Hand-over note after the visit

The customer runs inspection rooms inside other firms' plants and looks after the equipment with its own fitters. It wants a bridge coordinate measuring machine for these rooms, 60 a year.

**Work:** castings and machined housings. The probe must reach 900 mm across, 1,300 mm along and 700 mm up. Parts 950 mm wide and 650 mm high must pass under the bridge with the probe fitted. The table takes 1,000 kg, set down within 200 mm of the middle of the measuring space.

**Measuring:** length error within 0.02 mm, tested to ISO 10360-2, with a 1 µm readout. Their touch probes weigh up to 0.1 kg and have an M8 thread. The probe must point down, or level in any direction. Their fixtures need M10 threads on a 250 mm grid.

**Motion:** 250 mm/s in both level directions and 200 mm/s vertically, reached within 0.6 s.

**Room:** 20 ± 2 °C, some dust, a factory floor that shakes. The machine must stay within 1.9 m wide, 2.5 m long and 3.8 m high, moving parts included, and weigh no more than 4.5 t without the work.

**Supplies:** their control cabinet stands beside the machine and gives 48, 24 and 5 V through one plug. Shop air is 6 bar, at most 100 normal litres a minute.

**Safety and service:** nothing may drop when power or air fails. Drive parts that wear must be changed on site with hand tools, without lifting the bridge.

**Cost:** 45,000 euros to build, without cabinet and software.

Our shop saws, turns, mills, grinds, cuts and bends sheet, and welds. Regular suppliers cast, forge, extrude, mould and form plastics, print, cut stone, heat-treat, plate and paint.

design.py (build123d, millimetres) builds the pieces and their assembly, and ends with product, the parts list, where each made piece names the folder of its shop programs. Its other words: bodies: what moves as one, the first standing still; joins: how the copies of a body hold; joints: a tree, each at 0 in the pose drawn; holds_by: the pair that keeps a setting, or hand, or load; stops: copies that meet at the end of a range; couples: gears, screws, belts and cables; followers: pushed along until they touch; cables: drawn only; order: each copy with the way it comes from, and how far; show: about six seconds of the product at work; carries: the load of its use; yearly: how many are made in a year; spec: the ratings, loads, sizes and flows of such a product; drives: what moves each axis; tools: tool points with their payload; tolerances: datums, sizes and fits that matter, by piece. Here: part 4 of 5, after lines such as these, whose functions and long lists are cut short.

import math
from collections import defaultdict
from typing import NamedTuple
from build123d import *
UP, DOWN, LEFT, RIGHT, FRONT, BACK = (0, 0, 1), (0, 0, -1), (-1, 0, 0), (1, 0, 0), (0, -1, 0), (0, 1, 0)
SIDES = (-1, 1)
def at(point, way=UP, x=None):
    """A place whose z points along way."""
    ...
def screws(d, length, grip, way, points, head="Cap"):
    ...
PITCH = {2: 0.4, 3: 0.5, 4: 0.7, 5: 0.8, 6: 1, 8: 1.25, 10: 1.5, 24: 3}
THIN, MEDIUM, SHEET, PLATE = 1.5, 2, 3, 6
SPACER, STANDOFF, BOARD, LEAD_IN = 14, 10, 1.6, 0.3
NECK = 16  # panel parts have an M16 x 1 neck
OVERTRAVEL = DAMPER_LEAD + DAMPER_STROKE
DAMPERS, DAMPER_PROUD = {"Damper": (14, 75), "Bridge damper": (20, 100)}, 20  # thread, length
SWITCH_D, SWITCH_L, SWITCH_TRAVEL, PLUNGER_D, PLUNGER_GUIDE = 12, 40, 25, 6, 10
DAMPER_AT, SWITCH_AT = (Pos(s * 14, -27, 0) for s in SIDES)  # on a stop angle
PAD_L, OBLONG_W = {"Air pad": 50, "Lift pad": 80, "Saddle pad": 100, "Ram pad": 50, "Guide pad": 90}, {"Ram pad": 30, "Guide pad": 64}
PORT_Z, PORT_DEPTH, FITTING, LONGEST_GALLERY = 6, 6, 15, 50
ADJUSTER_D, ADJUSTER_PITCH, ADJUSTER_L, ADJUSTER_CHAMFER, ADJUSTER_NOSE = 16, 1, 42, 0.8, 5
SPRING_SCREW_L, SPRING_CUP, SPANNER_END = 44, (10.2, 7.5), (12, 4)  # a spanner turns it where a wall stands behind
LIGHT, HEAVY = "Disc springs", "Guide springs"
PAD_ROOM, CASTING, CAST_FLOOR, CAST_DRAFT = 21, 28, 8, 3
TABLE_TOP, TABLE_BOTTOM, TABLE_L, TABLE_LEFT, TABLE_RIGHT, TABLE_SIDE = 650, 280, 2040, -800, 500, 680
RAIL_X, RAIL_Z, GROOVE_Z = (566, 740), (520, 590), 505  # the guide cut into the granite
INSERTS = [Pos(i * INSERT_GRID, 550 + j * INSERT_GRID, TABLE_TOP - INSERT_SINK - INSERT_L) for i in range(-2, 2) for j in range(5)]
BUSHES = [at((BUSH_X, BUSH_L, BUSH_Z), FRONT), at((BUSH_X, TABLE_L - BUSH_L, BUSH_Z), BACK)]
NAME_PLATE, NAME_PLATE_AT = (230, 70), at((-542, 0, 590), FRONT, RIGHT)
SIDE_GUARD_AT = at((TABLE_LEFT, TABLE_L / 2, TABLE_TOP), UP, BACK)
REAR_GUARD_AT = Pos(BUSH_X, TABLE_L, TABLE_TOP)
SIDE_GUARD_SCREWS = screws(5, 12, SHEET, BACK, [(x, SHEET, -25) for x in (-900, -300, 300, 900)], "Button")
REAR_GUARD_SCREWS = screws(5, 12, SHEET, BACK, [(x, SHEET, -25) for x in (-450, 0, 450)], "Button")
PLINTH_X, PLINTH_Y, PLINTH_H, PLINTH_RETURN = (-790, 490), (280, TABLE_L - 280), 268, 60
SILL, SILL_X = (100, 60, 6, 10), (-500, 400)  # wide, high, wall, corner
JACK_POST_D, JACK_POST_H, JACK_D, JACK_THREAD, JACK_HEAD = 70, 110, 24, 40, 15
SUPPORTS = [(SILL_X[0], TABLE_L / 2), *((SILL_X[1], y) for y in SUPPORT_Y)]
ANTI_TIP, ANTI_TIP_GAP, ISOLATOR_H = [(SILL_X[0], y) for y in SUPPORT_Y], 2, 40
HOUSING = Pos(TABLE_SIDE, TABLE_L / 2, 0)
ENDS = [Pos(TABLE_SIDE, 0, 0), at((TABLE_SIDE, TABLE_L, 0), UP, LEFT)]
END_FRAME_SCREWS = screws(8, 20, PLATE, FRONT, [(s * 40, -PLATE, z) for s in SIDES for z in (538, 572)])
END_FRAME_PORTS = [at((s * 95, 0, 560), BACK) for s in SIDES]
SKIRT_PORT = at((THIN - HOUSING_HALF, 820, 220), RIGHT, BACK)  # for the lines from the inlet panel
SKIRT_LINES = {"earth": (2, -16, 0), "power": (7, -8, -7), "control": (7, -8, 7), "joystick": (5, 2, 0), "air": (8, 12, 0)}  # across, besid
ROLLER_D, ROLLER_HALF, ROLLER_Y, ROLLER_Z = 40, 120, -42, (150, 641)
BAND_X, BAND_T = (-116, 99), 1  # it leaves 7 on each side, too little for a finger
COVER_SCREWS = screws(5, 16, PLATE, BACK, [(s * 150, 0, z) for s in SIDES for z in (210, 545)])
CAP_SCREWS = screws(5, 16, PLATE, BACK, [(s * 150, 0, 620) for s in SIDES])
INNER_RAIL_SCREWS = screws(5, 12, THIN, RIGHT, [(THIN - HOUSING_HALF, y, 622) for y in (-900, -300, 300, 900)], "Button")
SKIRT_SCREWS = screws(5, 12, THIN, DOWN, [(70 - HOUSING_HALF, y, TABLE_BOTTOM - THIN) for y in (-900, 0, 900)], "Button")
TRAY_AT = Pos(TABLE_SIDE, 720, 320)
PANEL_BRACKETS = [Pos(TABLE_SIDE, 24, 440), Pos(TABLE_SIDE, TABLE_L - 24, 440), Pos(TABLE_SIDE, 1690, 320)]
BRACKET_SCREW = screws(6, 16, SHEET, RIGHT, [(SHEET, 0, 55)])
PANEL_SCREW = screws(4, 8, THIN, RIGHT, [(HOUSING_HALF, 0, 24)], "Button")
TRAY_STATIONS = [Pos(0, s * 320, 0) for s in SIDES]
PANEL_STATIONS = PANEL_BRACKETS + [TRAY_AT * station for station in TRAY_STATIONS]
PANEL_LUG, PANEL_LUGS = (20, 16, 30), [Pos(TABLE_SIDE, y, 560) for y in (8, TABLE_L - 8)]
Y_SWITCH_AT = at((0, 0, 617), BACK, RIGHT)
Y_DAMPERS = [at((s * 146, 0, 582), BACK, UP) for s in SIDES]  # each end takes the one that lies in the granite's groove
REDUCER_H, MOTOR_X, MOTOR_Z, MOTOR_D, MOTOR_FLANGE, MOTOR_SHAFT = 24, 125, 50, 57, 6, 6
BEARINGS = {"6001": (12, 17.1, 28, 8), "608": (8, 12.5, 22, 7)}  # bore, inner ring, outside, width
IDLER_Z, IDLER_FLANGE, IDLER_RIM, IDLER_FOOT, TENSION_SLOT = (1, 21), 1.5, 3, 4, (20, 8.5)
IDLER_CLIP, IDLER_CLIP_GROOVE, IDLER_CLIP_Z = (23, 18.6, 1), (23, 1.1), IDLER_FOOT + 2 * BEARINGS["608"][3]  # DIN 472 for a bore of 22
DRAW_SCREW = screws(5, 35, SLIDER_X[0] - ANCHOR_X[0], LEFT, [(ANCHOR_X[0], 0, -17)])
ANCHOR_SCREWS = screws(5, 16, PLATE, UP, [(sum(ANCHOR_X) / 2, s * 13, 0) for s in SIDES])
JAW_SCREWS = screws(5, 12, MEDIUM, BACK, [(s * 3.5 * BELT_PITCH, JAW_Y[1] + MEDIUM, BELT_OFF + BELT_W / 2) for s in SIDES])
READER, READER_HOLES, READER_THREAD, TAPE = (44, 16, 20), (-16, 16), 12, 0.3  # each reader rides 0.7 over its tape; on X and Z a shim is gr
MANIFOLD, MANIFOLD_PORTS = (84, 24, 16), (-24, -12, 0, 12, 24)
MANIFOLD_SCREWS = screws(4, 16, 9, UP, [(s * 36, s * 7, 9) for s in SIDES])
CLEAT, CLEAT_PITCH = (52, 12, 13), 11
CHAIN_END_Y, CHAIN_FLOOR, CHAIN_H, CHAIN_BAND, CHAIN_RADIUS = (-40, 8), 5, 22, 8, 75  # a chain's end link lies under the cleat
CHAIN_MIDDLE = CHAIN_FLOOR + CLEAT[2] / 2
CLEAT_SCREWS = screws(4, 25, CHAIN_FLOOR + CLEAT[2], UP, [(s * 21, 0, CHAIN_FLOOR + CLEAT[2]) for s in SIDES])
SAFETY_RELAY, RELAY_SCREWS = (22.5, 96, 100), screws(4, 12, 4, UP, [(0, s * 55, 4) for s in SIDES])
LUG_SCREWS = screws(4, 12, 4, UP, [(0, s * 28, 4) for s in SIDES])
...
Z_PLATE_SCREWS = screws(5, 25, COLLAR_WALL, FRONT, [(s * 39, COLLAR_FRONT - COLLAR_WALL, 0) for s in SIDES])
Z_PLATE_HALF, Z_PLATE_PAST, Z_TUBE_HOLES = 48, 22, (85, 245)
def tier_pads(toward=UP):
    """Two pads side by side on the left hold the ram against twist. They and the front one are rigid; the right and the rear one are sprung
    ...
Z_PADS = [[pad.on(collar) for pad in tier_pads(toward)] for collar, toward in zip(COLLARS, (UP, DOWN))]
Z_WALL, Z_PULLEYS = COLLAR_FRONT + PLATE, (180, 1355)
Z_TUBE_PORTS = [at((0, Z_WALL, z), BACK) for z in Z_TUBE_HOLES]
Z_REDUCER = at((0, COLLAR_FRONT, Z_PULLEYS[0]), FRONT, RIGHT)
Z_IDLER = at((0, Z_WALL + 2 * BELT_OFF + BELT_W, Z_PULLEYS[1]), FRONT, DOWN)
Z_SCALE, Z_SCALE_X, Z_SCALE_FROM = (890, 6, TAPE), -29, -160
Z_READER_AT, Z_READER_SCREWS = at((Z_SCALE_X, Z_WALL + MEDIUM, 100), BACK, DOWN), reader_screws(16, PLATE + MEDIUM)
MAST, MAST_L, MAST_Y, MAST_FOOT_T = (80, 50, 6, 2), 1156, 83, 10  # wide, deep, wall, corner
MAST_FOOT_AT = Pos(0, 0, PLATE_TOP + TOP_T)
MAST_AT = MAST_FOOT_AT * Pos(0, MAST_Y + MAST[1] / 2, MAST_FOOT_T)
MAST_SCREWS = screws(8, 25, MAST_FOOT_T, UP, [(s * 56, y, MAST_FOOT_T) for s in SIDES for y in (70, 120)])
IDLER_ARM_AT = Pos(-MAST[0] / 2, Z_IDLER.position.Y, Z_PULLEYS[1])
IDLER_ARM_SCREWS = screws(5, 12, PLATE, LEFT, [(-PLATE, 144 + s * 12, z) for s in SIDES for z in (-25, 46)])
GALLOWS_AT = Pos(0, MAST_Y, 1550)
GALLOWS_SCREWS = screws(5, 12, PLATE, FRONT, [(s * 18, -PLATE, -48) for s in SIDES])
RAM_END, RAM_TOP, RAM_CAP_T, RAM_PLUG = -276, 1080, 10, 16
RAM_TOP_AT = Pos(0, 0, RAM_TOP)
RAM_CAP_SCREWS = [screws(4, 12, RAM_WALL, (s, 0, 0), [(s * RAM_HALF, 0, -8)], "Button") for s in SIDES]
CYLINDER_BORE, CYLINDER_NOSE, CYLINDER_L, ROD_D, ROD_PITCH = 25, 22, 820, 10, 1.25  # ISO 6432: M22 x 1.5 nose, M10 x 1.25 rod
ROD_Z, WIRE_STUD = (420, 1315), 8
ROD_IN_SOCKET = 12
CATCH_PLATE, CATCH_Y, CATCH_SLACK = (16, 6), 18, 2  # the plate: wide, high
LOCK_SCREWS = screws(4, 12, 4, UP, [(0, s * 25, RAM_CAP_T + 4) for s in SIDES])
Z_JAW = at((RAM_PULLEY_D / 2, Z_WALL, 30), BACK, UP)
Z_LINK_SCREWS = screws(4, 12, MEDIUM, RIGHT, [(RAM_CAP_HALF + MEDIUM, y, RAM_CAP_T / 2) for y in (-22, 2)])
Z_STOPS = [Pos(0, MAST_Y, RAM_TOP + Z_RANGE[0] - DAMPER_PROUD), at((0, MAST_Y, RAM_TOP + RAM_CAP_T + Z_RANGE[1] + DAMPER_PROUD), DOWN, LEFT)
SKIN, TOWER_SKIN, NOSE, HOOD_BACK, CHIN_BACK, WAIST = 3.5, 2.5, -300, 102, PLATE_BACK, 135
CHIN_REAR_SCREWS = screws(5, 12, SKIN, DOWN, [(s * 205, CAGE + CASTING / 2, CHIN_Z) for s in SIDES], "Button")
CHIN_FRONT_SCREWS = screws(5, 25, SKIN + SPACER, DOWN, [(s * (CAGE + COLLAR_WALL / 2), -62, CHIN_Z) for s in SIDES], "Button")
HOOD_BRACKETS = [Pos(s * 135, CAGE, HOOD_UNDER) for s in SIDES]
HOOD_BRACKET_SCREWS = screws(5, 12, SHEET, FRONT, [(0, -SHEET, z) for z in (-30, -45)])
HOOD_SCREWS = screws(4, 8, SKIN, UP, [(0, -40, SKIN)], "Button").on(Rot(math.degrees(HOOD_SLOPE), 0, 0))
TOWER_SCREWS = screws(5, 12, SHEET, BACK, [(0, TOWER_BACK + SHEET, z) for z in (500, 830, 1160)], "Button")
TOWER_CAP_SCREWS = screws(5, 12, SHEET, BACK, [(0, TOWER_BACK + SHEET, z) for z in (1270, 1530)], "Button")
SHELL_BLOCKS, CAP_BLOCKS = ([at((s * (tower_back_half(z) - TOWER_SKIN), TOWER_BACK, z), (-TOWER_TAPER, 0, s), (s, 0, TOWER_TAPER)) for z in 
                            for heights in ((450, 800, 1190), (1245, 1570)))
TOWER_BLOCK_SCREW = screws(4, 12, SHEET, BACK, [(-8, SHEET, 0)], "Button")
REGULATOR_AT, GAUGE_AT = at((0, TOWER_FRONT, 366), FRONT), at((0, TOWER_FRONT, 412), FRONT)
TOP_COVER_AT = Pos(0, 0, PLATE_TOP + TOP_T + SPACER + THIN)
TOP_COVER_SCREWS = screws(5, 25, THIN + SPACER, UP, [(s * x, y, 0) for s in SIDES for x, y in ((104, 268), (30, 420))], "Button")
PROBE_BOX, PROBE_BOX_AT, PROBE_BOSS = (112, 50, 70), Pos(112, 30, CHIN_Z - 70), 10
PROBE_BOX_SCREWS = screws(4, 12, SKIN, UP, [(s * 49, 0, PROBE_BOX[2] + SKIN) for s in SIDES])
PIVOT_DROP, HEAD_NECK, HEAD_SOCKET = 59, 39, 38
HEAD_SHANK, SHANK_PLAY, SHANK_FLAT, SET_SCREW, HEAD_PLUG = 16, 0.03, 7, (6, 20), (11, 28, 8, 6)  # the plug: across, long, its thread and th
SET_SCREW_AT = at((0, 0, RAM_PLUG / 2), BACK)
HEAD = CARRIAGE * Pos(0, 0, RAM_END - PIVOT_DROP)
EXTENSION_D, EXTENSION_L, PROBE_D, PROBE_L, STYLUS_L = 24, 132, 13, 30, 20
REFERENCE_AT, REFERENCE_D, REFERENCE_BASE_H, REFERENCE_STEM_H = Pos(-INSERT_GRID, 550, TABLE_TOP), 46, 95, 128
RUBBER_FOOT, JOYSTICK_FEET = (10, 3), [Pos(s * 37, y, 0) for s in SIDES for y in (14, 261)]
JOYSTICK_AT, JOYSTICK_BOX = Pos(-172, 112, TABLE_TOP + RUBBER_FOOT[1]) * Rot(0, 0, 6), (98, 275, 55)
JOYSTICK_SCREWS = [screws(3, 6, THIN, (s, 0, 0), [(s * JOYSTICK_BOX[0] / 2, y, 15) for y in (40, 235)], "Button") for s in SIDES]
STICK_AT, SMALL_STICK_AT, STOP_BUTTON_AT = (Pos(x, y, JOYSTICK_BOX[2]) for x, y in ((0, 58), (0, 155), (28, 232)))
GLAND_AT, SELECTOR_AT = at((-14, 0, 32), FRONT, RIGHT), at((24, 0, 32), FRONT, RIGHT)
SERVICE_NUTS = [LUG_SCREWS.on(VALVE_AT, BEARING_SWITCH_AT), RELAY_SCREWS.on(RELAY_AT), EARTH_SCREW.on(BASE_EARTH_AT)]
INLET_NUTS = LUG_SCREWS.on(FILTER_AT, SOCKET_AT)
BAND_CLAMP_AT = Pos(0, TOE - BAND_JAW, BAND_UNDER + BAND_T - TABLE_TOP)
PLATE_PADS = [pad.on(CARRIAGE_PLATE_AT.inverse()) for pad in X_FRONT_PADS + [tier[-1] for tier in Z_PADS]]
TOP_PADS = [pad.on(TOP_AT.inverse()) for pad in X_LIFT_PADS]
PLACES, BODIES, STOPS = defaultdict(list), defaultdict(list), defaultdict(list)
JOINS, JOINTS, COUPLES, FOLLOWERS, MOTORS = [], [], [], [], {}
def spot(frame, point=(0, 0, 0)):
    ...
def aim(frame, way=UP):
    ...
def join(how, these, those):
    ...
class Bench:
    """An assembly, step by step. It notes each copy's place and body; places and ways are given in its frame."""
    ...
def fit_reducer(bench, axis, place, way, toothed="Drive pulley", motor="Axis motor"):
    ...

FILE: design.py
def fit_return_pulley(bench, axis, place, piece="Return pulley"):
    unit, body, width = bench.aside(f"{axis} return pulley", place), f"{axis} idler", BEARINGS["608"][3]
    pulley = unit.put(piece, body=body)
    for k in range(2):
        join("press", unit.pair("Idler bearing inner", "Idler bearing outer", Pos(0, 0, IDLER_FOOT + k * width), body, UP)[1:], pulley)
    join("snap", unit.put("Idler circlip", Pos(0, 0, IDLER_CLIP_Z), body=body), pulley)
    unit.put("Button screw M8x35", Pos(0, 0, IDLER_CLIP_Z))
    unit.put("Pulley spacer", way=DOWN)
    unit.hinge(body)
    bench.fix("Tension anchor", place, ANCHOR_SCREWS, way=tuple(aim(place, DOWN)))
    bench.fix("Tension slider", place, DRAW_SCREW, way=tuple(aim(place, DOWN)))
    bench.take(unit, tuple(aim(place)))
    return pulley


def fit_long_belt(bench, axis, piece, idler_place, idler, driver):
    COUPLES.append({"follows": f"{axis} idler", "drive": f"{axis} pulley", "between": idler + driver, "belt": bench.put(piece, idler_place, way="threaded")[0]})


def belt_link(bench, piece, place, jaw, body, nuts=None):
    unit = bench.aside(piece.lower(), body=body)
    if nuts:
        unit.nutted(piece, place, nuts, wall=MEDIUM)
    else:
        unit.put(piece, place)
    unit.put("Belt clamp", jaw, way=tuple(aim(jaw, FRONT)))
    unit.screw(JAW_SCREWS.on(jaw))
    return unit


def set_table(main):
    sills = main.step([main.copy("Sill", Pos(x, TABLE_L / 2, SILL[1] / 2)) for x in SILL_X], UP)
    for x, y in SUPPORTS + ANTI_TIP:
        join("weld", main.put("Jack post", Pos(x, y, SILL[1])), [sills[SILL_X.index(x)]])
    middle = sum(PLINTH_X) / 2
    ends = main.put("Plinth front", Pos(middle, PLINTH_Y[0], 0), way=FRONT) + main.put("Plinth back", at((middle, PLINTH_Y[1], 0), UP, LEFT), way=BACK)
    sides = [main.put("Plinth side", Pos(x, TABLE_L / 2, 0), way=way)[0] for x, way in ((PLINTH_X[0], LEFT), (PLINTH_X[1] - SHEET, RIGHT))]
    join("weld", ends, sills + sides)  # all welds are MIG
    for x, y in SUPPORTS + ANTI_TIP:
        main.put("Jack nut", Pos(x, y, SILL[1] + JACK_POST_H))
        main.put("Jack screw", Pos(x, y, TABLE_BOTTOM - JACK_HEAD - (ISOLATOR_H if (x, y) in SUPPORTS else ANTI_TIP_GAP)), way=(0, 0, 180))
    isolators = main.put("Isolator", *(Pos(x, y, TABLE_BOTTOM - ISOLATOR_H) for x, y in SUPPORTS))
    JOINS.extend([isolator, f"Jack screw-{k + 1}", "rests"] for k, isolator in enumerate(isolators))
    table = main.put("Granite table")
    join("rests", table, isolators)
    scale_at = at((spot(SADDLE_AT * Y_READER_AT)[0], TABLE_L / 2, RAIL_Z[1]), UP, BACK)
    for piece, places in (("Table insert", INSERTS), ("Lifting bush", BUSHES), ("Name plate", [NAME_PLATE_AT]), ("Bridge scale", [scale_at])):
        join("glue", main.put(piece, *places), table)
    main.fix("Inner rail", HOUSING, INNER_RAIL_SCREWS, way=(0, 0, 80))
    main.fix("Inner skirt", HOUSING, SKIRT_SCREWS, way=(250, 0, 0))
    main.put("Skirt grommet", HOUSING * SKIRT_PORT)
    panel = main.aside("service panel", SERVICE_AT)
    panel.nutted("Service panel", Pos(), *SERVICE_NUTS)
    panel.fix("Earth tag", BASE_EARTH_AT, EARTH_SCREW)
    panel.board("Junction board", JUNCTION_BOARD, JUNCTION_AT)
    panel.fix("Solenoid valve", VALVE_AT, LUG_SCREWS)
    panel.fix("Pressure switch", BEARING_SWITCH_AT, LUG_SCREWS)
    panel.fix("Safety relay", RELAY_AT, RELAY_SCREWS)
    inlets = main.aside("inlet panel", INLET_PANEL_AT)
    inlets.nutted("Inlet panel", Pos(), INLET_NUTS)
    inlets.fix("Filter regulator", FILTER_AT, LUG_SCREWS)
    inlets.fix("Cabinet socket", SOCKET_AT, LUG_SCREWS)
    inlets.panel_part("Joystick socket", JOYSTICK_SOCKET_AT, SHEET)
    inlets.panel_part("Air inlet", INLET_AT, SHEET)
    for unit, pattern, way in ((panel, SERVICE_SCREWS.on(SERVICE_AT), RIGHT), (inlets, INLET_PANEL_SCREWS.on(INLET_PANEL_AT), BACK)):
        main.spacers(pattern)
        main.take(unit, way)
        main.screw(pattern)
    drive, idler = main.aside("Y drive"), main.aside("Y tensioner")
    drive.put("Bridge drive bracket", Y_DRIVE_BRACKET_AT)
    driver = fit_reducer(drive, "Y", Y_REDUCER, DOWN, motor="Bridge motor")
    idler.put("Bridge idler bracket", Y_IDLER_BRACKET_AT)
    pulley = fit_return_pulley(idler, "Y", Y_IDLER)
    for unit in (drive, idler):
        main.take(unit, (100, 0, 0))
    main.screw(Y_BRACKET_SCREWS.on(Y_DRIVE_BRACKET_AT, Y_IDLER_BRACKET_AT))
    fit_long_belt(main, "Y", "Bridge belt", Y_IDLER, pulley, driver)


def welded_leg(main, name, place, sides, front, front_nuts, sole_z, hatch=None, floor=False):
    leg = main.aside(name, place, "bridge")
    first = leg.put(sides[0], Pos(-LEG_IN, 0, 0))
    cap = leg.put("Leg cap", LEG_CAP_AT, way=RIGHT)
    walls = leg.nutted(front, Pos(), *front_nuts, way=FRONT) + leg.nutted("Leg back", Pos(), HATCH_SCREWS.on(HEEL_HATCH_AT), way=BACK)
    floors = leg.put("Leg floor", way=RIGHT) if floor else []
    join("weld", floors, walls)
    side_at = Pos(LEG_HALF, 0, 0)
    plates = first + (leg.nutted(sides[1], side_at, HATCH_SCREWS.on(hatch), way=RIGHT) if hatch else leg.put(sides[1], side_at, way=RIGHT))
    sole = leg.put("Sole plate", Pos(0, 0, sole_z + CASTING), way=(0, 0, -80))  # last, since the floor is welded from below
    join("weld", floors + sole + cap + walls, plates)
    leg.dowels(cap, [LEG_CAP_AT * dowel for dowel in LEG_DOWELS])
    leg.fix("Leg hatch", HEEL_HATCH_AT, HATCH_SCREWS)
    if hatch:
        leg.fix("Leg hatch", side_at * hatch, HATCH_SCREWS)
    return leg, plates, walls[:1]


def fit_foot_cover(leg, piece, pattern, side, front):
    names = leg.fix(piece, Pos(), pattern)
    join("glue", leg.put("Left toe plate" if side < 0 else "Right toe plate", way=FRONT), front)
    join("snap", leg.put("Foot plug", INSTEP_AT * Pos(-side * LIFT_X, PLUG_Y, 0)), front)
    return names


def stand_legs(main):
    left, _, front = welded_leg(main, "left leg", LEFT_LEG, ("Left leg outer side", "Left leg inner side"), "Left leg front", [TOE_CAP_SCREWS], FOOT_Z, HATCH_AT)
    fit_foot_cover(left, "Toe cap", TOE_CAP_SCREWS, -1, front)
    foot = main.aside("left foot", FOOT_AT, "bridge")
    foot.dowels(foot.put("Foot frame"), SOLE_DOWELS)
    foot.pads(lift_pads(LIFT_X))
    left.take(foot, DOWN)
    left.screw(SOLE_SCREWS.on(Pos(0, 0, FOOT_Z)))
    main.take(left, UP)
    right, plates, front = welded_leg(main, "right leg", RIGHT_LEG, ("Right leg side",) * 2, "Right leg front", [RIBBED_SCREWS, BAND_SCREWS], SADDLE_Z, floor=True)
    join("weld", right.put("Band anvil", BAND_CLAMP_AT * Pos(0, 0, -BAND_T), way=FRONT), plates)
    hood = fit_foot_cover(right, "Ribbed hood", RIBBED_SCREWS, 1, front)
    join("snap", right.put("Ribbed hood cap"), hood)
    saddle = main.aside("guide saddle", SADDLE_AT, "bridge")
    saddle.dowels(saddle.put("Guide saddle"), SOLE_DOWELS)
    saddle.pads(SADDLE_PADS)
    # The hooks' rigid pads square the bridge, and are set from outside with the side panel off.
    for s, cheek_at, hook_at in zip(SIDES, CHEEKS, HOOKS):
        for piece, place, pads in (("Guide cheek", cheek_at, [side_pad(s, HEAVY)]), ("Guide hook", hook_at, [side_pad(-s), under_pad(-s)])):
            unit = main.aside(f"{'front' if s < 0 else 'rear'} {piece.lower()}", place, "bridge")
            unit.pads(pads, unit.put(piece))
            saddle.take(unit, DOWN)
    saddle.screw(SADDLE_CHEEK_SCREWS.within(SADDLE_AT))
    saddle.fix("Air manifold", Y_MANIFOLD_AT, MANIFOLD_SCREWS)
    saddle.fix("Scale reader", Y_READER_AT, reader_screws(35, CASTING), way=DOWN)
    right.take(saddle, DOWN)
    right.screw(SOLE_SCREWS.on(Pos(0, 0, SADDLE_Z)))
    main.take(right, (0, -1600, 0))
    bridge = main.aside("", body="bridge")
    bridge.steps = main.steps
    bridge.take(belt_link(bridge, "Bridge link", SADDLE_AT, Y_JAW, "bridge"), [(0, 0, 20), (80, 0, 0)])
    bridge.screw(Y_LINK_SCREWS.on(SADDLE_AT))
    bridge.nutted("Bridge cable hanger", SADDLE_AT * Y_HANGER_AT, CLEAT_SCREWS.on(HANGER_CLEAT), way=RIGHT)
    bridge.screw(HANGER_SCREWS.on(SADDLE_AT * Y_HANGER_AT))
    bridge.chain_end(SADDLE_AT * Y_HANGER_AT * HANGER_CLEAT)


def lay_beam(main):
    beam = main.aside("beam", BEAM, "bridge")
    front = beam.put("Beam front")
    ribs = beam.put("Beam rib", *(at((x + PLATE, BEAM_D / 2, BEAM_H / 2), RIGHT, BACK) for x in BEAM_RIBS), way=(0, 150, 0))
    back = beam.put("Beam back", way=(0, 150, 0))
    join("weld", ribs + back, front)
    join("weld", [ribs[0], ribs[-1]], back)  # from inside, through the rib, so that the end covers lie flat
    join("weld", beam.put("Front way", Pos(0, -WAY_PROUD, 3), way=FRONT) + beam.put("Upright way", Pos(0, -WAY_PROUD, BEAM_H)), front)
    join("weld", beam.put("Lift way", Pos(0, LIFT_WAY_Y, BEAM_H)), front)
    join("weld", beam.put("Rear way", at((0, BEAM_D + SQUARE / 2, REAR_WAY_Z), RIGHT, BACK), way=BACK), back)
    join("weld", beam.put("Beam seat", *BEAM_SEATS, way=DOWN), front + back)
    (x, z), (_, proud, width) = X_SCALE_AT, SCALE_SEAT
    seat = beam.put("Scale seat", Pos(x, -proud, z - width / 2), way=FRONT)
    join("weld", seat, front)
    join("glue", beam.put("Carriage scale", at((x, -proud, z), FRONT, RIGHT)), seat)
    beam.put("Large grommet", TRUNK_PORTS[0])
    beam.put("Large grommet", *TRUNK_PORTS[1:], way=DOWN)
    beam.put("Medium grommet", *SWITCH_PORTS)
    beam.fix("Air manifold", BEAM_MANIFOLD_AT, MANIFOLD_SCREWS)
    beam.board("Link board", LINK_BOARD, BEAM_BOARD_AT)
    beam.put("Earth tag", BEAM_EARTH_AT)
    beam.screw(EARTH_SCREW.on(BEAM_EARTH_AT), then=[(0, -30, 0), (220, 0, 0)])
    beam.nutted("Beam cable tray", X_TRAY_AT, CLEAT_SCREWS.on(X_TRAY_CLEAT), way=BACK)
    beam.screw(X_TRAY_SCREWS.on(X_TRAY_AT))
    beam.chain_end(X_TRAY_AT * X_TRAY_CLEAT)
    main.take(beam, UP)
    beam.steps = main.steps
    beam.screw(BEAM_SCREWS.within(BEAM))
    driver = fit_reducer(beam, "X", X_REDUCER, [(0, 55, 0), (260, 0, 0)])
    fit_long_belt(beam, "X", "Carriage belt", X_IDLER, fit_return_pulley(beam, "X", X_IDLER), driver)
    jaw = BEAM.inverse() * CARRIAGE * X_JAW
    beam.take(belt_link(beam, "Carriage link", jaw, jaw, "carriage", X_LINK_SCREWS.within(X_JAW)), FRONT)
    beam.screw(GUARD_STANDOFFS, piece="Guard standoff")
    for piece, place in zip(("Left belt guard", "Right belt guard"), BELT_GUARD_SCREWS.places):
        guard = beam.aside(piece.lower())
        sheet = guard.put(piece)
        join("glue", guard.put("Guard post", place * Pos(0, 0, -PLATE)), sheet)
        beam.take(guard, FRONT)
    beam.screw(GUARD_FACE_SCREWS)
    beam.screw(BELT_GUARD_SCREWS, then=[(0, 20, 0)])
    for s, piece, stop, end in zip(SIDES, ("Left stop hood", "Right stop hood"), X_STOPS, BEAM_ENDS):
        beam.stop("X", stop, UP)
        beam.fix(piece, STOP_HOODS[s], STOP_HOOD_SCREWS[s], way=UP)
        beam.fix("Beam end cover", end, BEAM_END_SCREWS)


def hang_carriage(main):
    carriage = main.aside("", CARRIAGE, "carriage")
    carriage.steps = main.steps
    cage = carriage.aside("ram cage")
    cage.put("Ram drive plate")
    cage.put("Medium grommet", *Z_TUBE_PORTS)
    cage.put("Reader shim", Z_READER_AT)
    cage.fix("Scale reader", Z_READER_AT, Z_READER_SCREWS, way=BACK)
    driver = fit_reducer(cage, "Z", Z_REDUCER, FRONT, toothed="Ram drive pulley")
    collars = cage.put("Ram collar", *COLLARS, way=(0, -130, 0))
    cage.screw(Z_PLATE_SCREWS.on(*COLLARS))
    plate = cage.aside("carriage plate")
    plate.dowels(plate.put("Carriage plate", CARRIAGE_PLATE_AT), TOP_DOWELS)
    plate.pads(X_FRONT_PADS)
    plate.put("Reader shim", X_READER_AT)
    plate.fix("Scale reader", X_READER_AT, X_READER_SCREWS, way=BACK)
    for place in (X_MANIFOLD_AT, Z_MANIFOLD_AT):
        plate.fix("Air manifold", place, MANIFOLD_SCREWS)
    plate.board("Link board", LINK_BOARD, CARRIAGE_BOARD_AT)
    plate.fix("Pressure switch", BALANCE_SWITCH_AT, LUG_SCREWS)
    plate.fix("Brake valve", BRAKE_VALVE_AT, LUG_SCREWS)
    plate.fix("Earth tag", CARRIAGE_EARTH_AT, EARTH_SCREW)
    for place in HOOD_BRACKETS:
        plate.nutted("Hood bracket", place, HOOD_SCREWS, way=FRONT)
        plate.screw(HOOD_BRACKET_SCREWS.on(place))
    cage.take(plate, BACK)
    cage.screw(COLLAR_SCREWS.on(*COLLARS))
    for tier, collar in zip(Z_PADS, collars):
        cage.pads(tier, [collar])
    carriage.take(cage, FRONT)
    carriage.screw(X_LINK_SCREWS)
    top = carriage.aside("carriage top")
    top.put("Carriage top", TOP_AT)
    top.pads(X_LIFT_PADS)
    top.fix("Stop dog", DOG_AT, DOG_SCREWS, way=DOWN)
    carriage.take(top, UP)
    carriage.screw(TOP_SCREWS)
    hook = carriage.aside("carriage hook")
    hook.put("Guide hook", REAR_HOOK)
    hook.pads(X_REAR_PADS)
    carriage.take(hook, (0, 100, 0))
    carriage.screw(REAR_HOOK_SCREWS)
    hanger = carriage.aside("carriage cable hanger", X_HANGER_AT)
    hanger.nutted("Carriage cable hanger", Pos(), CLEAT_SCREWS.on(X_HANGER_CLEAT))
    hanger.chain_end(X_HANGER_CLEAT)
    carriage.take(hanger, (0, 100, 0))
    carriage.screw(HANGER_SCREWS.on(X_HANGER_AT))
    mast = carriage.aside("mast")
    join("weld", mast.put("Mast foot", MAST_FOOT_AT), mast.put("Mast", MAST_AT))
    join("glue", mast.put("Tie mount", *(at((s * MAST[0] / 2, 111, 840), (s, 0, 0), BACK) for s in SIDES)), ["Mast-1"])
    carriage.take(mast, UP)
    carriage.screw(MAST_SCREWS.on(MAST_FOOT_AT))
    carriage.stop("Z", Z_STOPS[0], FRONT)
    carriage.take(built_ram(carriage), (0, 0, 1900))
    carriage.stop("Z", Z_STOPS[1], (80, 0, 0))
    arm = carriage.aside("Z tensioner")
    arm.put("Idler arm", IDLER_ARM_AT)
    pulley = fit_return_pulley(arm, "Z", Z_IDLER, "Ram return pulley")
    carriage.take(arm, (-100, 0, 0))
    carriage.screw(IDLER_ARM_SCREWS.on(IDLER_ARM_AT))
    fit_long_belt(carriage, "Z", "Ram belt", Z_IDLER, pulley, driver)
    catch_z = ROD_Z[1] - ROD_IN_SOCKET - CATCH_PLATE[1]
    carriage.put("Catch plate", Pos(0, 0, catch_z))
    carriage.put("Balance wire", Pos(0, 0, ROD_Z[1]))
    carriage.put("Catch wire", Pos(0, CATCH_Y, catch_z))
    carriage.put("Nut", at((0, 0, GALLOWS_AT.position.Z - PLATE), DOWN), way=UP)
    carriage.fix("Wire gallows", GALLOWS_AT, GALLOWS_SCREWS, way=(0, 0, 100))
    carriage.put("Nut", Pos(0, 0, GALLOWS_AT.position.Z), Pos(0, CATCH_Y, GALLOWS_AT.position.Z + CATCH_SLACK))
    return carriage


def built_ram(carriage):
    cap = carriage.aside("ram cap", RAM_TOP_AT, "ram")
    cap.put("Ram cap")
    cap.step([cap.copy("Balance cylinder", Pos(0, 0, -RAM_PLUG)), cap.copy("Piston rod", Pos(0, 0, ROD_Z[0] - RAM_TOP), "carriage")], (0, 0, -350))
    cap.fix("Rod lock", Pos(), LOCK_SCREWS, way=(0, 0, 320))
    cap.take(belt_link(cap, "Ram link", Pos(), Z_JAW, "ram"), RIGHT)
    cap.screw(Z_LINK_SCREWS)
    ram = carriage.aside("ram", RAM_TOP_AT, "ram")
    join("glue", ram.put("Ram"), ram.put("Head flange", Pos(0, 0, RAM_END - RAM_TOP), way=DOWN))
    ram.take(cap, (0, 0, 830))
    ram.screw(*RAM_CAP_SCREWS)
    join("glue", ram.put("Ram scale", at((Z_SCALE_X, -RAM_HALF, Z_SCALE_FROM + Z_SCALE[0] / 2 - RAM_TOP), FRONT, UP)), ["Ram-1"])
    return ram


def cover_carriage(carriage):
    box = carriage.aside("probe box", PROBE_BOX_AT)
    case = box.put("Probe box")
    box.inserts("Board insert", board_screws(PROBE_BOARD, PROBE_BOSS), case)
    box.inserts("Cover insert", PROBE_BOX_SCREWS, case)
    box.put("Probe board", Pos(0, 0, PROBE_BOSS), way=(0, 0, 80))
    box.screw(board_screws(PROBE_BOARD, PROBE_BOSS))
    chin = carriage.aside("chin")
    chin.put("Carriage chin")
    chin.take(box, DOWN)
    chin.screw(PROBE_BOX_SCREWS.on(PROBE_BOX_AT))
    carriage.spacers(CHIN_FRONT_SCREWS)
    carriage.take(chin, (0, 0, -430))
    carriage.screw(CHIN_REAR_SCREWS, CHIN_FRONT_SCREWS)
    hood = carriage.aside("hood")
    join("glue", hood.put("Carriage hood"), hood.put("Nose apron", at((0, NOSE, 0), FRONT, RIGHT)))
    hood.panel_part("Balance regulator", REGULATOR_AT, SKIN)
    carriage.take(hood, (0, -420, 0))
    carriage.screw(HOOD_SCREWS.on(*HOOD_BRACKETS))
    carriage.spacers(TOP_COVER_SCREWS.on(TOP_COVER_AT))
    carriage.fix("Carriage rear cover", TOP_COVER_AT, TOP_COVER_SCREWS, way=(0, 0, 200))
    for shell, back, pattern, blocks in (("Tower shell", "Tower back", TOWER_SCREWS, SHELL_BLOCKS), ("Tower cap", "Tower cap back", TOWER_CAP_SCREWS, CAP_BLOCKS)):
        carriage.fix(back, Pos(), pattern)
        cover = carriage.aside(shell.lower())
        join("glue", cover.put(shell), cover.put("Tower block", *blocks, way=BACK))
        if shell == "Tower shell":
            cover.panel_part("Balance gauge", GAUGE_AT, TOWER_SKIN)
        carriage.take(cover, (0, -450, 0))
        carriage.screw(TOWER_BLOCK_SCREW.on(*blocks))


def fit_head(main):
    unit = main.aside("head", HEAD, "ram")
    unit.step([unit.copy("Head mount", Pos()), unit.copy("Head fork", Pos(), "swivel"), unit.copy("Head knuckle", Pos(), "tilt")], UP)
    unit.put("Head plug", Pos(0, 0, PIVOT_DROP + RAM_PLUG))
    main.take(unit, DOWN)
    head = main.aside("", HEAD, "tilt")
    head.steps = main.steps
    head.put("Set screw", Pos(0, 0, PIVOT_DROP) * SET_SCREW_AT * Pos(0, 0, SHANK_FLAT + SET_SCREW[1]), body="ram")
    for piece, drop in (("Probe extension", 0), ("Touch probe", EXTENSION_L), ("Stylus", EXTENSION_L + PROBE_L)):
        head.put(piece, Pos(0, 0, -HEAD_SOCKET - drop), way=DOWN)

def close_housing(main):
    for name, place, port, lug, damper, cheek in zip(("front", "rear"), ENDS, reversed(END_FRAME_PORTS), PANEL_LUGS, Y_DAMPERS, ("Guide cheek-1", "Guide cheek-2")):
        end = main.aside(f"{name} end frame", place)
        frame = end.put("End frame")
        join("weld", end.put("Roller cheek", Pos(ROLLER_HALF, 0, 0), Pos(-ROLLER_HALF - SHEET, 0, 0), way=FRONT), frame)
        join("weld", end.put("Panel lug", place.inverse() * lug, way=BACK), frame)
        end.damper("Y", "Bridge damper", damper, Y_DAMPER_PROUD, cheek, at((0, 0, -PLATE), DOWN))
        end.overtravel_switch("Y", Y_SWITCH_AT, Y_SWITCH_TIP)
        for z in ROLLER_Z:
            body, axle = f"band roller {len(PLACES['Roller shell']) + 1}", at((0, ROLLER_Y, z), tuple(aim(place, RIGHT)))
            end.pair("Roller spindle", "Roller shell", axle, body, FRONT)
            end.screw(*(screws(6, 16, SHEET, (s, 0, 0), [(s * (ROLLER_HALF + SHEET), ROLLER_Y, z)]) for s in SIDES))
            end.hinge(body, axle)
        end.put("Small grommet", port)
        main.take(end, tuple(aim(place, (0, -100, 0))))
        main.screw(END_FRAME_SCREWS.on(place))
    band = main.put("Cover band", HOUSING, way="threaded")
    COUPLES.extend({"follows": f"band roller {k}", "drive": "band roller 1", "between": [f"Roller shell-{k}", "Roller shell-1"], "belt": band[0]} for k in (2, 3, 4))
    foot = main.aside("", RIGHT_LEG, "bridge")
    foot.steps = main.steps
    clamp = foot.aside("band clamp", BAND_CLAMP_AT)
    join("glue", clamp.put("Band clamp"), clamp.put("Band foam", way=DOWN))
    foot.take(clamp, FRONT)
    foot.screw(BAND_SCREWS)
    for name, place in zip(("front", "rear"), ENDS):
        for piece, pattern in (("End cover", COVER_SCREWS), ("Roller cap", CAP_SCREWS)):
            cover = main.aside(f"{name} {piece.lower()}", place)
            join("glue", cover.put(piece), cover.put("Cover post", *(screw * Pos(0, 0, -PLATE) for screw in pattern.places)))
            main.take(cover, tuple(aim(place, FRONT)))
            main.screw(pattern.on(place), then=[aim(place, (0, 40, 0))])
    main.nutted("Base cable tray", TRAY_AT, PANEL_SCREW.on(*TRAY_STATIONS), CLEAT_SCREWS.on(TRAY_CLEAT), way=(200, 0, 0))
    for place in PANEL_BRACKETS:
        main.nutted("Panel bracket", place, PANEL_SCREW, way=(200, 0, 0))
    main.screw(BRACKET_SCREW.on(*PANEL_STATIONS))
    main.chain_end(TRAY_AT * TRAY_CLEAT)
    main.put("Side panel", HOUSING, way=(100, 0, 0))
    main.screw(PANEL_SCREW.on(*PANEL_STATIONS, *PANEL_LUGS))
    main.fix("Side guard", SIDE_GUARD_AT, SIDE_GUARD_SCREWS)
    main.fix("Rear guard", REAR_GUARD_AT, REAR_GUARD_SCREWS)


def lay_out_table(main):
    post = main.aside("", REFERENCE_AT)
    post.steps = main.steps
    for piece, z in (("Reference base", 0), ("Reference stem", REFERENCE_BASE_H)):
        post.put("Stud", Pos(0, 0, z + 15))
        post.put(piece, Pos(0, 0, z))
    post.put("Reference sphere", Pos(0, 0, REFERENCE_BASE_H + REFERENCE_STEM_H))
    lid = main.aside("joystick lid", JOYSTICK_AT)
    lid.put("Joystick lid")
    for piece, place in (("Main joystick", STICK_AT), ("Ram joystick", SMALL_STICK_AT), ("Stop button", STOP_BUTTON_AT)):
        lid.panel_part(piece, place, THIN)
    box = main.aside("joystick box", JOYSTICK_AT)
    tray = box.nutted("Joystick tray", Pos(), *JOYSTICK_SCREWS, wall=THIN)
    feet = box.put("Rubber foot", *JOYSTICK_FEET, way=DOWN)
    join("glue", feet, tray)
    join("rests", feet, ["Granite table-1"])
    box.panel_part("Cable boot", GLAND_AT, THIN)
    box.panel_part("Speed switch", SELECTOR_AT, THIN)
    box.take(lid, UP)
    box.screw(*JOYSTICK_SCREWS)
    main.take(box, UP)


MACHINE = Bench("machine", "base")
set_table(MACHINE)
stand_legs(MACHINE)
lay_beam(MACHINE)
cover_carriage(hang_carriage(MACHINE))
fit_head(MACHINE)
close_housing(MACHINE)
lay_out_table(MACHINE)

AIR, WIRE, SCREENED, ORANGE_LEAD, EARTH = "#2f7fd6 plastic", "black rubber", "grey plastic", "#d9622b plastic", "#8db82e plastic"
LINES = (("power", 7, WIRE), ("signal", 7, SCREENED), ("air", 6, AIR))


def lead(d, finish, *runs):
    """A cable along corner points, bent round each. A run is (body, frame, point, point, ...)."""
    corners = [(body, Vector(spot(frame, point))) for body, frame, *points in runs for point in points]
    through = []
    for k, ((body_a, a), (body_b, b)) in enumerate(zip(corners, corners[1:])):
        way, bend = (b - a).normalized(), min(9 * d, 0.48 * (b - a).length)
        ends = (body_a, a + way * bend * (k > 0)), (body_b, b - way * bend * (k < len(corners) - 2))
        through += [[body, [round(v, 1) for v in point], [round(v, 3) for v in way]] for body, point in ends]
    return {"d": d, "finish": finish, "through": through}


def plug(body, board, xy, rise=45, height=STANDOFF):
    """The run from a board's plug straight out of it."""
    return (body, board, (*xy, height + BOARD + 1), (*xy, height + rise))


def into(run):
    return (*run[:2], *reversed(run[2:]))


def to_pad(body, frame, pad, straight=22):
    rim = PAD_L[pad.piece] / 2
    return (body, frame * pad.place, (rim + FITTING + straight, 0, PORT_Z), (rim + FITTING - 4, 0, PORT_Z))


def outlet(body, manifold, port, side, straight):
    return (body, manifold, *((MANIFOLD_PORTS[port], side * y, MANIFOLD[2] / 2) for y in (MANIFOLD[1] / 2 - 2, MANIFOLD[1] / 2 + straight)))


def main_port(body, manifold, side, straight=30):
    return (body, manifold, *((side * x, 0, MANIFOLD[2] / 2) for x in (MANIFOLD[0] / 2 - 2, MANIFOLD[0] / 2 + straight)))


def switch_tail(body, place, tip=DAMPER_PROUD + OVERTRAVEL, straight=14):
    tail = tip - SWITCH_TRAVEL - SWITCH_L
    return (body, place, (0, 0, tail), (0, 0, tail - straight))


def from_inlet(place, behind, line):
    """The run from the back of the inlet panel, under the granite and through the skirt into the housing."""
    _, beside, rise = SKIRT_LINES[line]
    (x, y, z), port = spot(INLET_PANEL_AT * place, (0, rise, -behind)), spot(HOUSING * SKIRT_PORT)[1] + beside
    return ("base", Pos(), (x, y, z), (x, port, z), (TABLE_SIDE, port, z))


def earth_wire(tag, run):
    """From an earth tag to the cabinet socket's earth pin, or to the screen of a power line at its plug."""
    return lead(2, EARTH, (run[0], tag, (16, 0, 2), (28, 0, 2), (28, 0, 28)), into(run))


def reader_tail(body, place, side=1):
    return (body, place, *((side * (READER[0] / 2 + x), 0, READER[2] / 2) for x in (0, 22)))


def junction(name, rise=45):
    return plug("base", SERVICE_AT * JUNCTION_AT, JUNCTION_PLUGS[name], rise)


def beam_plug(name, rise=45):
    return plug("bridge", BEAM * BEAM_BOARD_AT, LINK_PLUGS[name], rise)


def carriage_plug(name, rise=45):
    return plug("carriage", CARRIAGE * CARRIAGE_BOARD_AT, LINK_PLUGS[name], rise)


def bridging_plug(body, board, xy):
    """Turns the stop loop back at the last link board."""
    return lead(1.5, WIRE, plug(body, board, (xy[0] - 1.5, xy[1]), 25), (body, board, (xy[0], xy[1] + 10, STANDOFF + 25)), into(plug(body, board, (xy[0] + 1.5, xy[1]), 15)))


def base_lines():
    panel, floor = ("base", SERVICE_AT), ("base", Pos())
    past_end_frame = lambda s: [(s * 40, -40, 590), (s * 95, -34, 560), (s * 95, -3, 560), (s * 95, 26, 560), (s * 95, 26, 452)]
    return [
        *(earth_wire(SERVICE_AT * BASE_EARTH_AT, run) for run in ((*from_inlet(SOCKET_AT, 18, "earth"), (725, 1700, 230), (725, 1420, 230)), junction("power", 25))),
        lead(7, WIRE, from_inlet(SOCKET_AT, 18, "power"), (*panel, (68, 290, 40), (68, -60, 40)), into(junction("power in", 55))),
        lead(7, SCREENED, from_inlet(SOCKET_AT, 18, "control"), (*panel, (58, 290, 50), (58, -20, 50)), into(junction("control"))),
        lead(5, SCREENED, from_inlet(JOYSTICK_SOCKET_AT, 16, "joystick"), (*panel, (58, 290, 60), (58, 0, 60)), into(junction("joystick"))),
        lead(6, WIRE, junction("safety", 125), (*panel, (138, 40, 130), (103, 40, 130))),
        lead(4, WIRE, junction("valve"), (*panel, (58, -10, 215), (75, 160, 215), (75, 160, 185), (51, 160, 185))),
        lead(4, WIRE, junction("pressure", 55), (*panel, (68, -10, 200), (68, 90, 195), (39, 90, 195))),
        lead(8, AIR, ("base", INLET_PANEL_AT * FILTER_AT, (-20, 0, 30), (-75, 0, 30)), ("base", INLET_PANEL_AT * INLET_AT, (0, 60, 70), (0, 0, 70), (0, 0, 15))),
        lead(8, AIR, from_inlet(INLET_AT, 15, "air"), (*panel, (18, 320, 60), (18, 240, 80), (18, 240, 185), (18, 176, 185))),
        lead(4, AIR, (*panel, (12, 142, 178), (12, 105, 178))),
        lead(6, WIRE, junction("Y motor", 125), (*floor, (825, 1560, 290), (792, 1800, 262), (Y_PULLEY_X, 1870, 262), (Y_PULLEY_X, Y_PULLEYS[1] + MOTOR_X - 28, 262))),
        lead(4, SCREENED, switch_tail("base", ENDS[0] * Y_SWITCH_AT, Y_SWITCH_TIP), ("base", ENDS[0], *past_end_frame(1)),
             (*floor, (775, 65, 452), (700, 110, 328), (700, 1120, 328)), into(junction("front", 100))),
        lead(4, SCREENED, switch_tail("base", ENDS[1] * Y_SWITCH_AT, Y_SWITCH_TIP), ("base", ENDS[1], *past_end_frame(-1)),
             (*floor, (845, 1980, 452), (845, 1900, 400), (845, 1760, 400), (840, 1400, 340)), into(junction("rear", 100))),
        lead(7, ORANGE_LEAD, ("base", JOYSTICK_AT, (0, 50, 32), (-14, 30, 32), (-14, 10, 32), (-14, -44, 32), (-14, -70, 32)),
             (*floor, (-205, -22, 668), (-245, -28, 560), (-275, -25, 250), (-400, 60, 40), (-520, 90, 4), (-680, 170, 4), (-830, 200, 4),
              (-830, 2200, 4), (280, 2200, 4)), ("base", INLET_PANEL_AT * JOYSTICK_SOCKET_AT, (0, 0, 130), (0, 0, 40))),
        lead(3, WIRE, ("base", JOYSTICK_AT, (24, 20, 32), (24, 58, 32), (8, 58, 32))),
        lead(3, WIRE, ("base", JOYSTICK_AT, (0, 66, 32), (0, 147, 32))),
        lead(3, WIRE, ("base", JOYSTICK_AT, (0, 163, 32), (0, 190, 32), (28, 205, 32), (28, 224, 32))),
    ]


def rolling_loop(fixed, moving, reach, shift, past):
    """From one end link of a chain round the bend to the other. Each end is (body, place); reach is the bend's distance from the fixed one."""
    rise = CHAIN_MIDDLE + 2 * CHAIN_RADIUS
    return [(*fixed, (shift, past, CHAIN_MIDDLE), (shift, -reach, CHAIN_MIDDLE)), (moving[0], fixed[1], (shift, -reach, rise)), (*moving, (shift, past, CHAIN_MIDDLE))]


def trunk_lines():
    """Power, signal and air side by side, in a drag chain on each tray."""
    y_chain = ("base", TRAY_AT * TRAY_CLEAT), ("bridge", SADDLE_AT * Y_HANGER_AT * HANGER_CLEAT), 390
    x_chain = ("bridge", BEAM * X_TRAY_AT * X_TRAY_CLEAT), ("carriage", CARRIAGE * X_HANGER_AT * X_HANGER_CLEAT), 415
    leads = [lead(CHAIN_BAND, "black plastic", *rolling_loop(*chain, s * (CLEAT[0] - CHAIN_BAND) / 2, CHAIN_END_Y[0])) for chain in (y_chain, x_chain) for s in SIDES]
    for k, (name, d, finish) in enumerate(LINES):
        shift, hole = (k - 1) * CLEAT_PITCH, (CABLE_SLOT_AT[0], CABLE_SLOT_AT[1] - 8 + 16 * k)
        y_loop = rolling_loop(*y_chain, shift, hole[1] - Y_HANGER_AT.position.Y)
        climb = [("bridge", SADDLE_AT, (*hole, -60), (*hole, 160)), ("bridge", BEAM, (LEG_X + shift, LEG_PORT, -300), (LEG_X + shift, LEG_PORT, 90))]
        port, y = BEAM_PORT[0] + shift, BEAM_D + X_TRAY_CLEAT.position.Y + shift
        x_loop = [("bridge", BEAM, (480, 185, 70 + shift), (port, 185, BEAM_PORT[1]), (port, y, BEAM_PORT[1])), *rolling_loop(*x_chain, -shift, 75 + shift),
                  ("carriage", CARRIAGE, (108 + shift, 478, 260), (108 + shift, 478, 401), (108 + shift, 400, 401), (shift, 350, 401), (shift, 250, 401))]
        if name == "air":
            y_manifold, beam_manifold = SADDLE_AT * Y_MANIFOLD_AT, BEAM * BEAM_MANIFOLD_AT
            leads += [lead(d, finish, ("base", SERVICE_AT, (20, 142, 194), (20, 120, 194), (125, 110, 194), (141, -150, 150)), *y_loop,
                           ("bridge", SADDLE_AT, (94, 110, -90), (94, 36, -50), (90, 36, -8), (40, 36, -8)), into(main_port("bridge", y_manifold, 1, 22))),
                      lead(d, finish, main_port("bridge", y_manifold, -1), ("bridge", SADDLE_AT, (-95, hole[1], -5), (72, hole[1], -5), (82, hole[1], -65)), *climb,
                           into(main_port("bridge", beam_manifold, 1))),
                      lead(d, finish, main_port("bridge", beam_manifold, -1), *x_loop,
                           ("carriage", CARRIAGE, (-76, 170, 401), (-76, 40, 401), (-76, 30, 345), (-196, 30, 250)), into(main_port("carriage", CARRIAGE * Z_MANIFOLD_AT, -1)))]
        else:
            side = 73 + 7 * k
            leads += [lead(d, finish, junction(name, 105 + shift), *y_loop, *climb, into(beam_plug(f"{name} in", 65))),
                      lead(d, finish, beam_plug(name), *x_loop, ("carriage", CARRIAGE, (side, 185, 401), (side, 40, 401), (side, 36, 345), (side + 60, 10, 290)),
                           into(carriage_plug(f"{name} in", 55)))]
    return leads


def bridge_lines():
    saddle, beam, leads = ("bridge", SADDLE_AT), ("bridge", BEAM), []
    for k, s in enumerate(SIDES):
        runs = [(side_pad(s).on(CHEEKS[k]), 25, [(-114, 100, -13), (-114, 130, -20)]), (SADDLE_PADS[k].on(SADDLE_AT), 60, []),
                (side_pad(-s).on(HOOKS[k]), 60, [(76, 110, -14), (76, 135, -22)]), (under_pad(-s).on(HOOKS[k]), 40, [(90, 62, -10), (90, 80, -104), (40, 130, -99)])]
        leads += [lead(4, AIR, outlet("bridge", SADDLE_AT * Y_MANIFOLD_AT, port, -s, straight), (*saddle, *((x, s * y, z) for x, y, z in points)), to_pad("bridge", Pos(), pad))
                  for port, (pad, straight, points) in enumerate(runs)]
        leads.append(lead(4, AIR, outlet("bridge", BEAM * BEAM_MANIFOLD_AT, k, -1, 25 + 6 * k), (*beam, (450, LEG_PORT + s * 4, 45), (-LEG_X, LEG_PORT + s * 4, 45), (-LEG_X, LEG_PORT + s * 4, -100)),
                          ("bridge", FOOT_AT, (LIFT_X, s * 3, 150), (LIFT_X, s * 3, 15), (LIFT_X, s * 3, -15)), to_pad("bridge", FOOT_AT, lift_pads(LIFT_X)[k])))
        leads.append(lead(4, SCREENED, switch_tail("bridge", BEAM * X_STOPS[k] * SWITCH_AT, straight=50), (*beam, (s * LEG_X, LEG_PORT, 342), (s * LEG_X, LEG_PORT, 270)),
                          into(beam_plug("low" if s < 0 else "high", 55))))
    hole = (CABLE_SLOT_AT[0], CABLE_SLOT_AT[1] - 24)
    return leads + [
        lead(4, SCREENED, reader_tail("bridge", SADDLE_AT * Y_READER_AT), (*saddle, (95, 70, -8), (103, 100, -35), (*hole, -35), (*hole, 160)),
             (*beam, (LEG_X, LEG_PORT - 12, -300), (LEG_X, LEG_PORT - 12, 120)), into(beam_plug("Y reader", 75))),
        *(earth_wire(BEAM * BEAM_EARTH_AT, beam_plug(name, 20)) for name in ("power in", "power")),
        lead(6, WIRE, beam_plug("motor", 110), ("bridge", BEAM, (X_PULLEY_X - MOTOR_X, 122, 190), (X_PULLEY_X - MOTOR_X, 122, X_BELT_Z + 28))),
    ]


def carriage_lines():
    here, ram, leads = ("carriage", CARRIAGE), ("ram", CARRIAGE), []
    x_manifold, z_manifold = CARRIAGE * X_MANIFOLD_AT, CARRIAGE * Z_MANIFOLD_AT
    for k, s in enumerate(SIDES):
        through_dog = [(DOG_TUBE_HOLE[0], y, DOG_AT.position.Z + DOG_TUBE_HOLE[1]) for y in (215, 350)]
        # The low pad's tube goes round the plate's edge and back through a holding hole, clear of the belt guard.
        round_guard = [(225, 40, 196), (185, 34, 100), *((PLATE_HOLDING[1][0], y, PLATE_HOLDING[1][1]) for y in (34, 72, 99))]
        runs = [(X_FRONT_PADS[2 * k], 213, round_guard), (X_FRONT_PADS[2 * k + 1], 78, []),
                (X_LIFT_PADS[k], 112, [(124, 90, 380), (104, 155, 377), (100, 175, 356), (100, LIFT_Y, LIFT_Z + PORT_Z)]),
                (X_REAR_PADS[k], 120, [(132, 90, 384), (92, 150, 380), (82, 168, 358), *through_dog, (62, 460, 369)] + [(62, 460, 266)] * k)]
        leads += [lead(4, AIR, outlet("carriage", x_manifold, port, s, straight), (*here, *((s * x, y, z) for x, y, z in points)), to_pad("carriage", CARRIAGE, pad, 14))
                  for port, (pad, straight, points) in enumerate(runs)]
        *left, front, right, rear = Z_PADS[k]
        z = Z_TUBE_HOLES[k]
        runs = [(front, 24, [(-100, -40, z), (-70, -80, z), (0, -80, z)]), (left[0], 30, []), (left[1], 36, []), (rear, 30, []), (right, 18, [(50, 48, 147 + s * 30)])]
        leads += [lead(4, AIR, outlet("carriage", z_manifold, port, s, straight), (*here, *points), to_pad("carriage", CARRIAGE, pad, 20))
                  for port, (pad, straight, points) in enumerate(runs)]
    (x, low), (_, high) = PLATE_TUBE_HOLES
    regulator_z, over_cap, port_z = REGULATOR_AT.position.Z, RAM_TOP + 45, RAM_TOP - RAM_PLUG - 12
    z_loop = lambda x: [(*here, (x, 124, 520), (x, 124, 880), (x, 98, 880), (x, 98, 720)), (*ram, (x, 19, 720), (x, 19, over_cap))]
    probe_board, valve = CARRIAGE * PROBE_BOX_AT, ("carriage", CARRIAGE * BRAKE_VALVE_AT)
    slack = [(21, 19, -90), (-21, 19, -110), (-21, -19, -130), (21, -19, -150), (0, 0, -190), (0, 0, RAM_END + RAM_PLUG + HEAD_PLUG[1])]
    return leads + [
        lead(6, AIR, main_port("carriage", z_manifold, 1, 25), (*here, (x, 44, low), (x, 100, low), (x, 100, 140)), into(main_port("carriage", x_manifold, -1, 40))),
        lead(4, AIR, outlet("carriage", x_manifold, 4, -1, 28), (*here, (x - 2, 104, high), (x - 2, 46, high), (-47, 45, 290), (-47, 45, 345), (-47, -59, 350), (-30, -59, regulator_z), (-8, -59, regulator_z))),
        lead(4, AIR, (*here, (0, -58, regulator_z + 8), (0, -41, 383), (0, -40, GAUGE_AT.position.Z), (0, -62, GAUGE_AT.position.Z))),
        lead(4, AIR, (*here, (-4, -59, regulator_z - 7), (-15, -59, 338), (-95, -59, 335), (-200, 10, 200), (-140, 10, 72), (-140, 40, 72))),
        lead(4, AIR, (*here, (-6, -59, regulator_z + 5), (-46, -59, 410)), *z_loop(-46), (*ram, (-21, 19, over_cap), (-21, 19, port_z), (-12, 11, port_z))),
        # The rod lock has its air through the brake valve alone.
        lead(4, AIR, outlet("carriage", x_manifold, 4, 1, 20), (*here, (32, 100, 280), (x + 2, 106, high), (x + 2, 80, high), (x + 2, 44, high)), (*valve, (0, 11, 46), (0, 11, 19))),
        lead(4, AIR, (*valve, (0, 0, 19), (0, 0, 56)), (*here, (-108, 20, 335), (-58, 20, 345), (-51, 20, 440)), *z_loop(-51), (*ram, (-51, -8, over_cap + 5), (-15, -8, over_cap + 5))),
        lead(3, WIRE, (*valve, (0, -11, 19), (0, -11, 34)), (*here, (80, 46, 204)), into(carriage_plug("brake", 50))),
        lead(3, SCREENED, plug("carriage", probe_board, PROBE_PLUGS["probe"], 25, PROBE_BOSS), ("carriage", probe_board, (4, 0, 50), (4, 0, 100)),
             (*here, (90, 20, 200), (46, 40, 270), (46, 40, 430)), *z_loop(46), (*ram, (21, 19, over_cap), *slack)),
        lead(4, "#8a7a4a plastic", ("ram", HEAD, (-22, 0, 44), (-45, 0, 46)), ("swivel", HEAD, (-76, 0, 22), (-70, 0, -16)), ("tilt", HEAD, (-44, 0, -30), (-14, 0, -30))),
        lead(4, SCREENED, plug("carriage", probe_board, PROBE_PLUGS["signal"], 25, PROBE_BOSS), ("carriage", probe_board, (-3, 0, 50), (-3, 0, 100)), into(carriage_plug("signal", 40))),
        earth_wire(CARRIAGE * CARRIAGE_EARTH_AT, carriage_plug("power in", 38)),
        bridging_plug("carriage", CARRIAGE * CARRIAGE_BOARD_AT, LINK_PLUGS["power"]),
        lead(6, WIRE, carriage_plug("motor", 200), (*here, (MOTOR_X, -180, 100), (MOTOR_X, -180, Z_PULLEYS[0] - 28))),
        lead(4, SCREENED, reader_tail("carriage", CARRIAGE * Z_READER_AT), (*here, (0, -53, 50), (60, -53, 60)), into(carriage_plug("Z reader", 80))),
        lead(4, SCREENED, reader_tail("carriage", CARRIAGE * X_READER_AT), (*here, (245, 94, 150), (245, 40, 150)), into(carriage_plug("X reader"))),
        lead(4, WIRE, (*here, (-125, 55, 72), (-100, 50, 72), (80, 50, 72)), into(carriage_plug("pressure", 35))),
        lead(4, SCREENED, switch_tail("carriage", CARRIAGE * Z_STOPS[0] * SWITCH_AT), (*here, (40, 48, 415), (40, 48, 260), (100, 30, 200)), into(carriage_plug("low", 65))),
        lead(4, SCREENED, switch_tail("carriage", CARRIAGE * Z_STOPS[1] * SWITCH_AT), (*here, (0, 36, 1312), (40, 45, 1300), (34, 79, 1215), (34, 79, 430), (50, 49, 410), (50, 49, 260), (110, 30, 200)),
             into(carriage_plug("high", 70))),
    ]


# ================================================================ pieces
WHITE, BLACK = "#ecebe6 paint", "#1c1d1e paint"
STEEL, SHEET_STEEL, STAINLESS = "mild steel S235", "steel DC01", "stainless steel 304"
ALLOY, SHEET_ALLOY, CAST_ALLOY = "aluminium 6061-T6", "aluminium 5052-H32", "aluminium A356"
MADE = [
    (STEEL, WHITE, "Left leg outer side, Left leg inner side, Right leg side, Left leg front, Right leg front, Leg back, Leg floor, Sole plate, Band anvil, Beam front, Beam back, Beam rib"),
    (STEEL, BLACK, "Plinth front, Plinth back, Plinth side, Sill, Jack post, Leg cap, Beam seat, Scale seat, Side guard, Rear guard, Left stop hood, Right stop hood"),
    (STEEL, "dark grey paint", "End frame, Roller cheek, Panel lug, Panel bracket, Base cable tray, Service panel, Inlet panel"),
    (STEEL, "zinc steel", "Bridge drive bracket, Bridge idler bracket, Bridge cable hanger, Carriage cable hanger, Stop angle, Hood bracket, "
                          "Tension slider, Tension anchor, Catch plate"),
    (SHEET_STEEL, WHITE, "Side panel, Inner rail, Inner skirt, Beam end cover, Left toe plate, Right toe plate"),
    (SHEET_STEEL, BLACK, "Leg hatch, Joystick tray, Joystick lid"),
    ("structural steel S355", "chrome", "Front way, Upright way, Lift way, Rear way, Ram"),  # hard chromed; they grow with heat as the beam does
    (STAINLESS, "stainless steel", "Bridge link, Carriage link, Ram link, Reader shim"),
    ("stainless steel 303", "stainless steel", "Table insert, Lifting bush, Pulley spacer"),
    ("steel C45", "blackened steel", "Pulley shaft, Spring screw, Reference base, Reference stem"),
    ("case-hardening steel 16MnCr5", "blackened steel", "Pad screw"),
    ("tool steel O1", "steel", "Ball seat"),
    (SHEET_ALLOY, WHITE, "Name plate, Carriage rear cover, Beam cable tray"),
    (SHEET_ALLOY, BLACK, "Left belt guard, Right belt guard"),
    (SHEET_ALLOY, "aluminium", "Idler arm, Wire gallows"),
    (ALLOY, "aluminium", "Guide cheek, Guide hook, Reducer housing, Return pulley, Ram return pulley, Belt clamp, Stop dog, Ram collar, "
                         "Ram drive plate, Mast, Mast foot, Ram cap, Head flange, Cover post, Guard post, Tower block"),
    (ALLOY, "black anodised aluminium", "Air pad, Lift pad, Saddle pad, Ram pad, Guide pad"),
    (ALLOY, WHITE, "Band clamp"),
    (CAST_ALLOY, "aluminium", "Guide saddle, Foot frame, Carriage plate, Carriage top"),
    ("ABS", "#ecebe6 plastic", "Carriage hood, Nose apron, Tower shell, Tower back, End cover"),
    ("ABS", "#1c1d1e plastic", "Carriage chin, Tower cap, Tower cap back"),
    ("ABS", "#d8531c plastic", "Roller cap"),
    ("PA12", "#d8531c plastic", "Toe cap, Ribbed hood cap"),
    ("PA12", "#1c1d1e plastic", "Ribbed hood, Probe box"),
    ("FR4", "green plastic", "Junction board, Link board, Probe board"),
]


def threaded(male, d, z0, z1, pitch=None, place=Pos()):
    return {"male": male, "d": d, "pitch": pitch or PITCH[d], "from": spot(place, (0, 0, z0)), "to": spot(place, (0, 0, z1))}


def bought(name, material, finish, grams, *threads):
    return {"bought": name, "material": material, "finish": finish, "grams": grams, **({"threads": list(threads)} if threads else {})}


def on_neck(name, finish, grams, behind):
    return bought(name, "PA6", finish, grams, threaded(True, NECK, 0, -behind, 1))


def pad_threads(pads):
    return [threaded(False, ADJUSTER_D, pad.nut, PAD_ROOM, ADJUSTER_PITCH, pad.place) for pad in pads]


BRIDGE_MOTOR, AXIS_MOTOR = (f"DC servomotor 48 V {rating} 3000 rpm with tachometer" for rating in ("160 W 0.5 Nm", "70 W 0.22 Nm"))
CYLINDER, PROBE_HEAD = "low-friction air cylinder ISO 6432 25 x 760", "hand-set probe head, swivel 360 deg, tilt 105 deg, with a clamp brake and its knob for each"
SWITCH = "plunger switch M12 x 1 with return spring, 24 V 1 A, normally closed, opens after 2 of its 25 mm"
DAMPER_NAMES = {name: f"hydraulic shock absorber M{DAMPERS[name][0]} x 1.5 with return spring, stroke 20, {joules} J" for name, joules in (("Damper", 25), ("Bridge damper", 40))}
ROLLER = "conveyor roller 40 x 240 on ball bearings, spindle tapped M6"
PIECES = {name: {"folder": name.lower().replace(" ", "_"), "material": material, "finish": finish} for material, finish, names in MADE for name in names.split(", ")}
PIECES["Jack post"]["threads"] = [threaded(False, JACK_D, JACK_POST_H, JACK_POST_H - JACK_THREAD)]
PIECES["Catch plate"]["threads"] = [threaded(False, ROD_D, CATCH_PLATE[1], 0, ROD_PITCH), threaded(False, WIRE_STUD, CATCH_PLATE[1], 0, place=Pos(0, CATCH_Y, 0))]
PIECES["Side panel"]["inside"] = "dark grey paint"
for screw_name, thread_end in (("Pad screw", ADJUSTER_L), ("Spring screw", SPRING_SCREW_L - SPANNER_END[1])):
    PIECES[screw_name]["threads"] = [threaded(True, ADJUSTER_D, ADJUSTER_NOSE, thread_end, ADJUSTER_PITCH)]

for holder, held in (("Guide cheek", [side_pad()]), ("Guide hook", [side_pad(), under_pad()]), ("Guide saddle", SADDLE_PADS), ("Foot frame", lift_pads(LIFT_X)),
                     ("Carriage plate", PLATE_PADS), ("Carriage top", TOP_PADS), ("Ram collar", tier_pads()[:-1])):
    PIECES[holder]["threads"] = pad_threads(held)
PIECES |= {name: {"bought": f"{'ISO4762' if name.startswith('Cap') else 'ISO7380'} {name.split()[-1]}"} for name in PLACES if " screw M" in name}
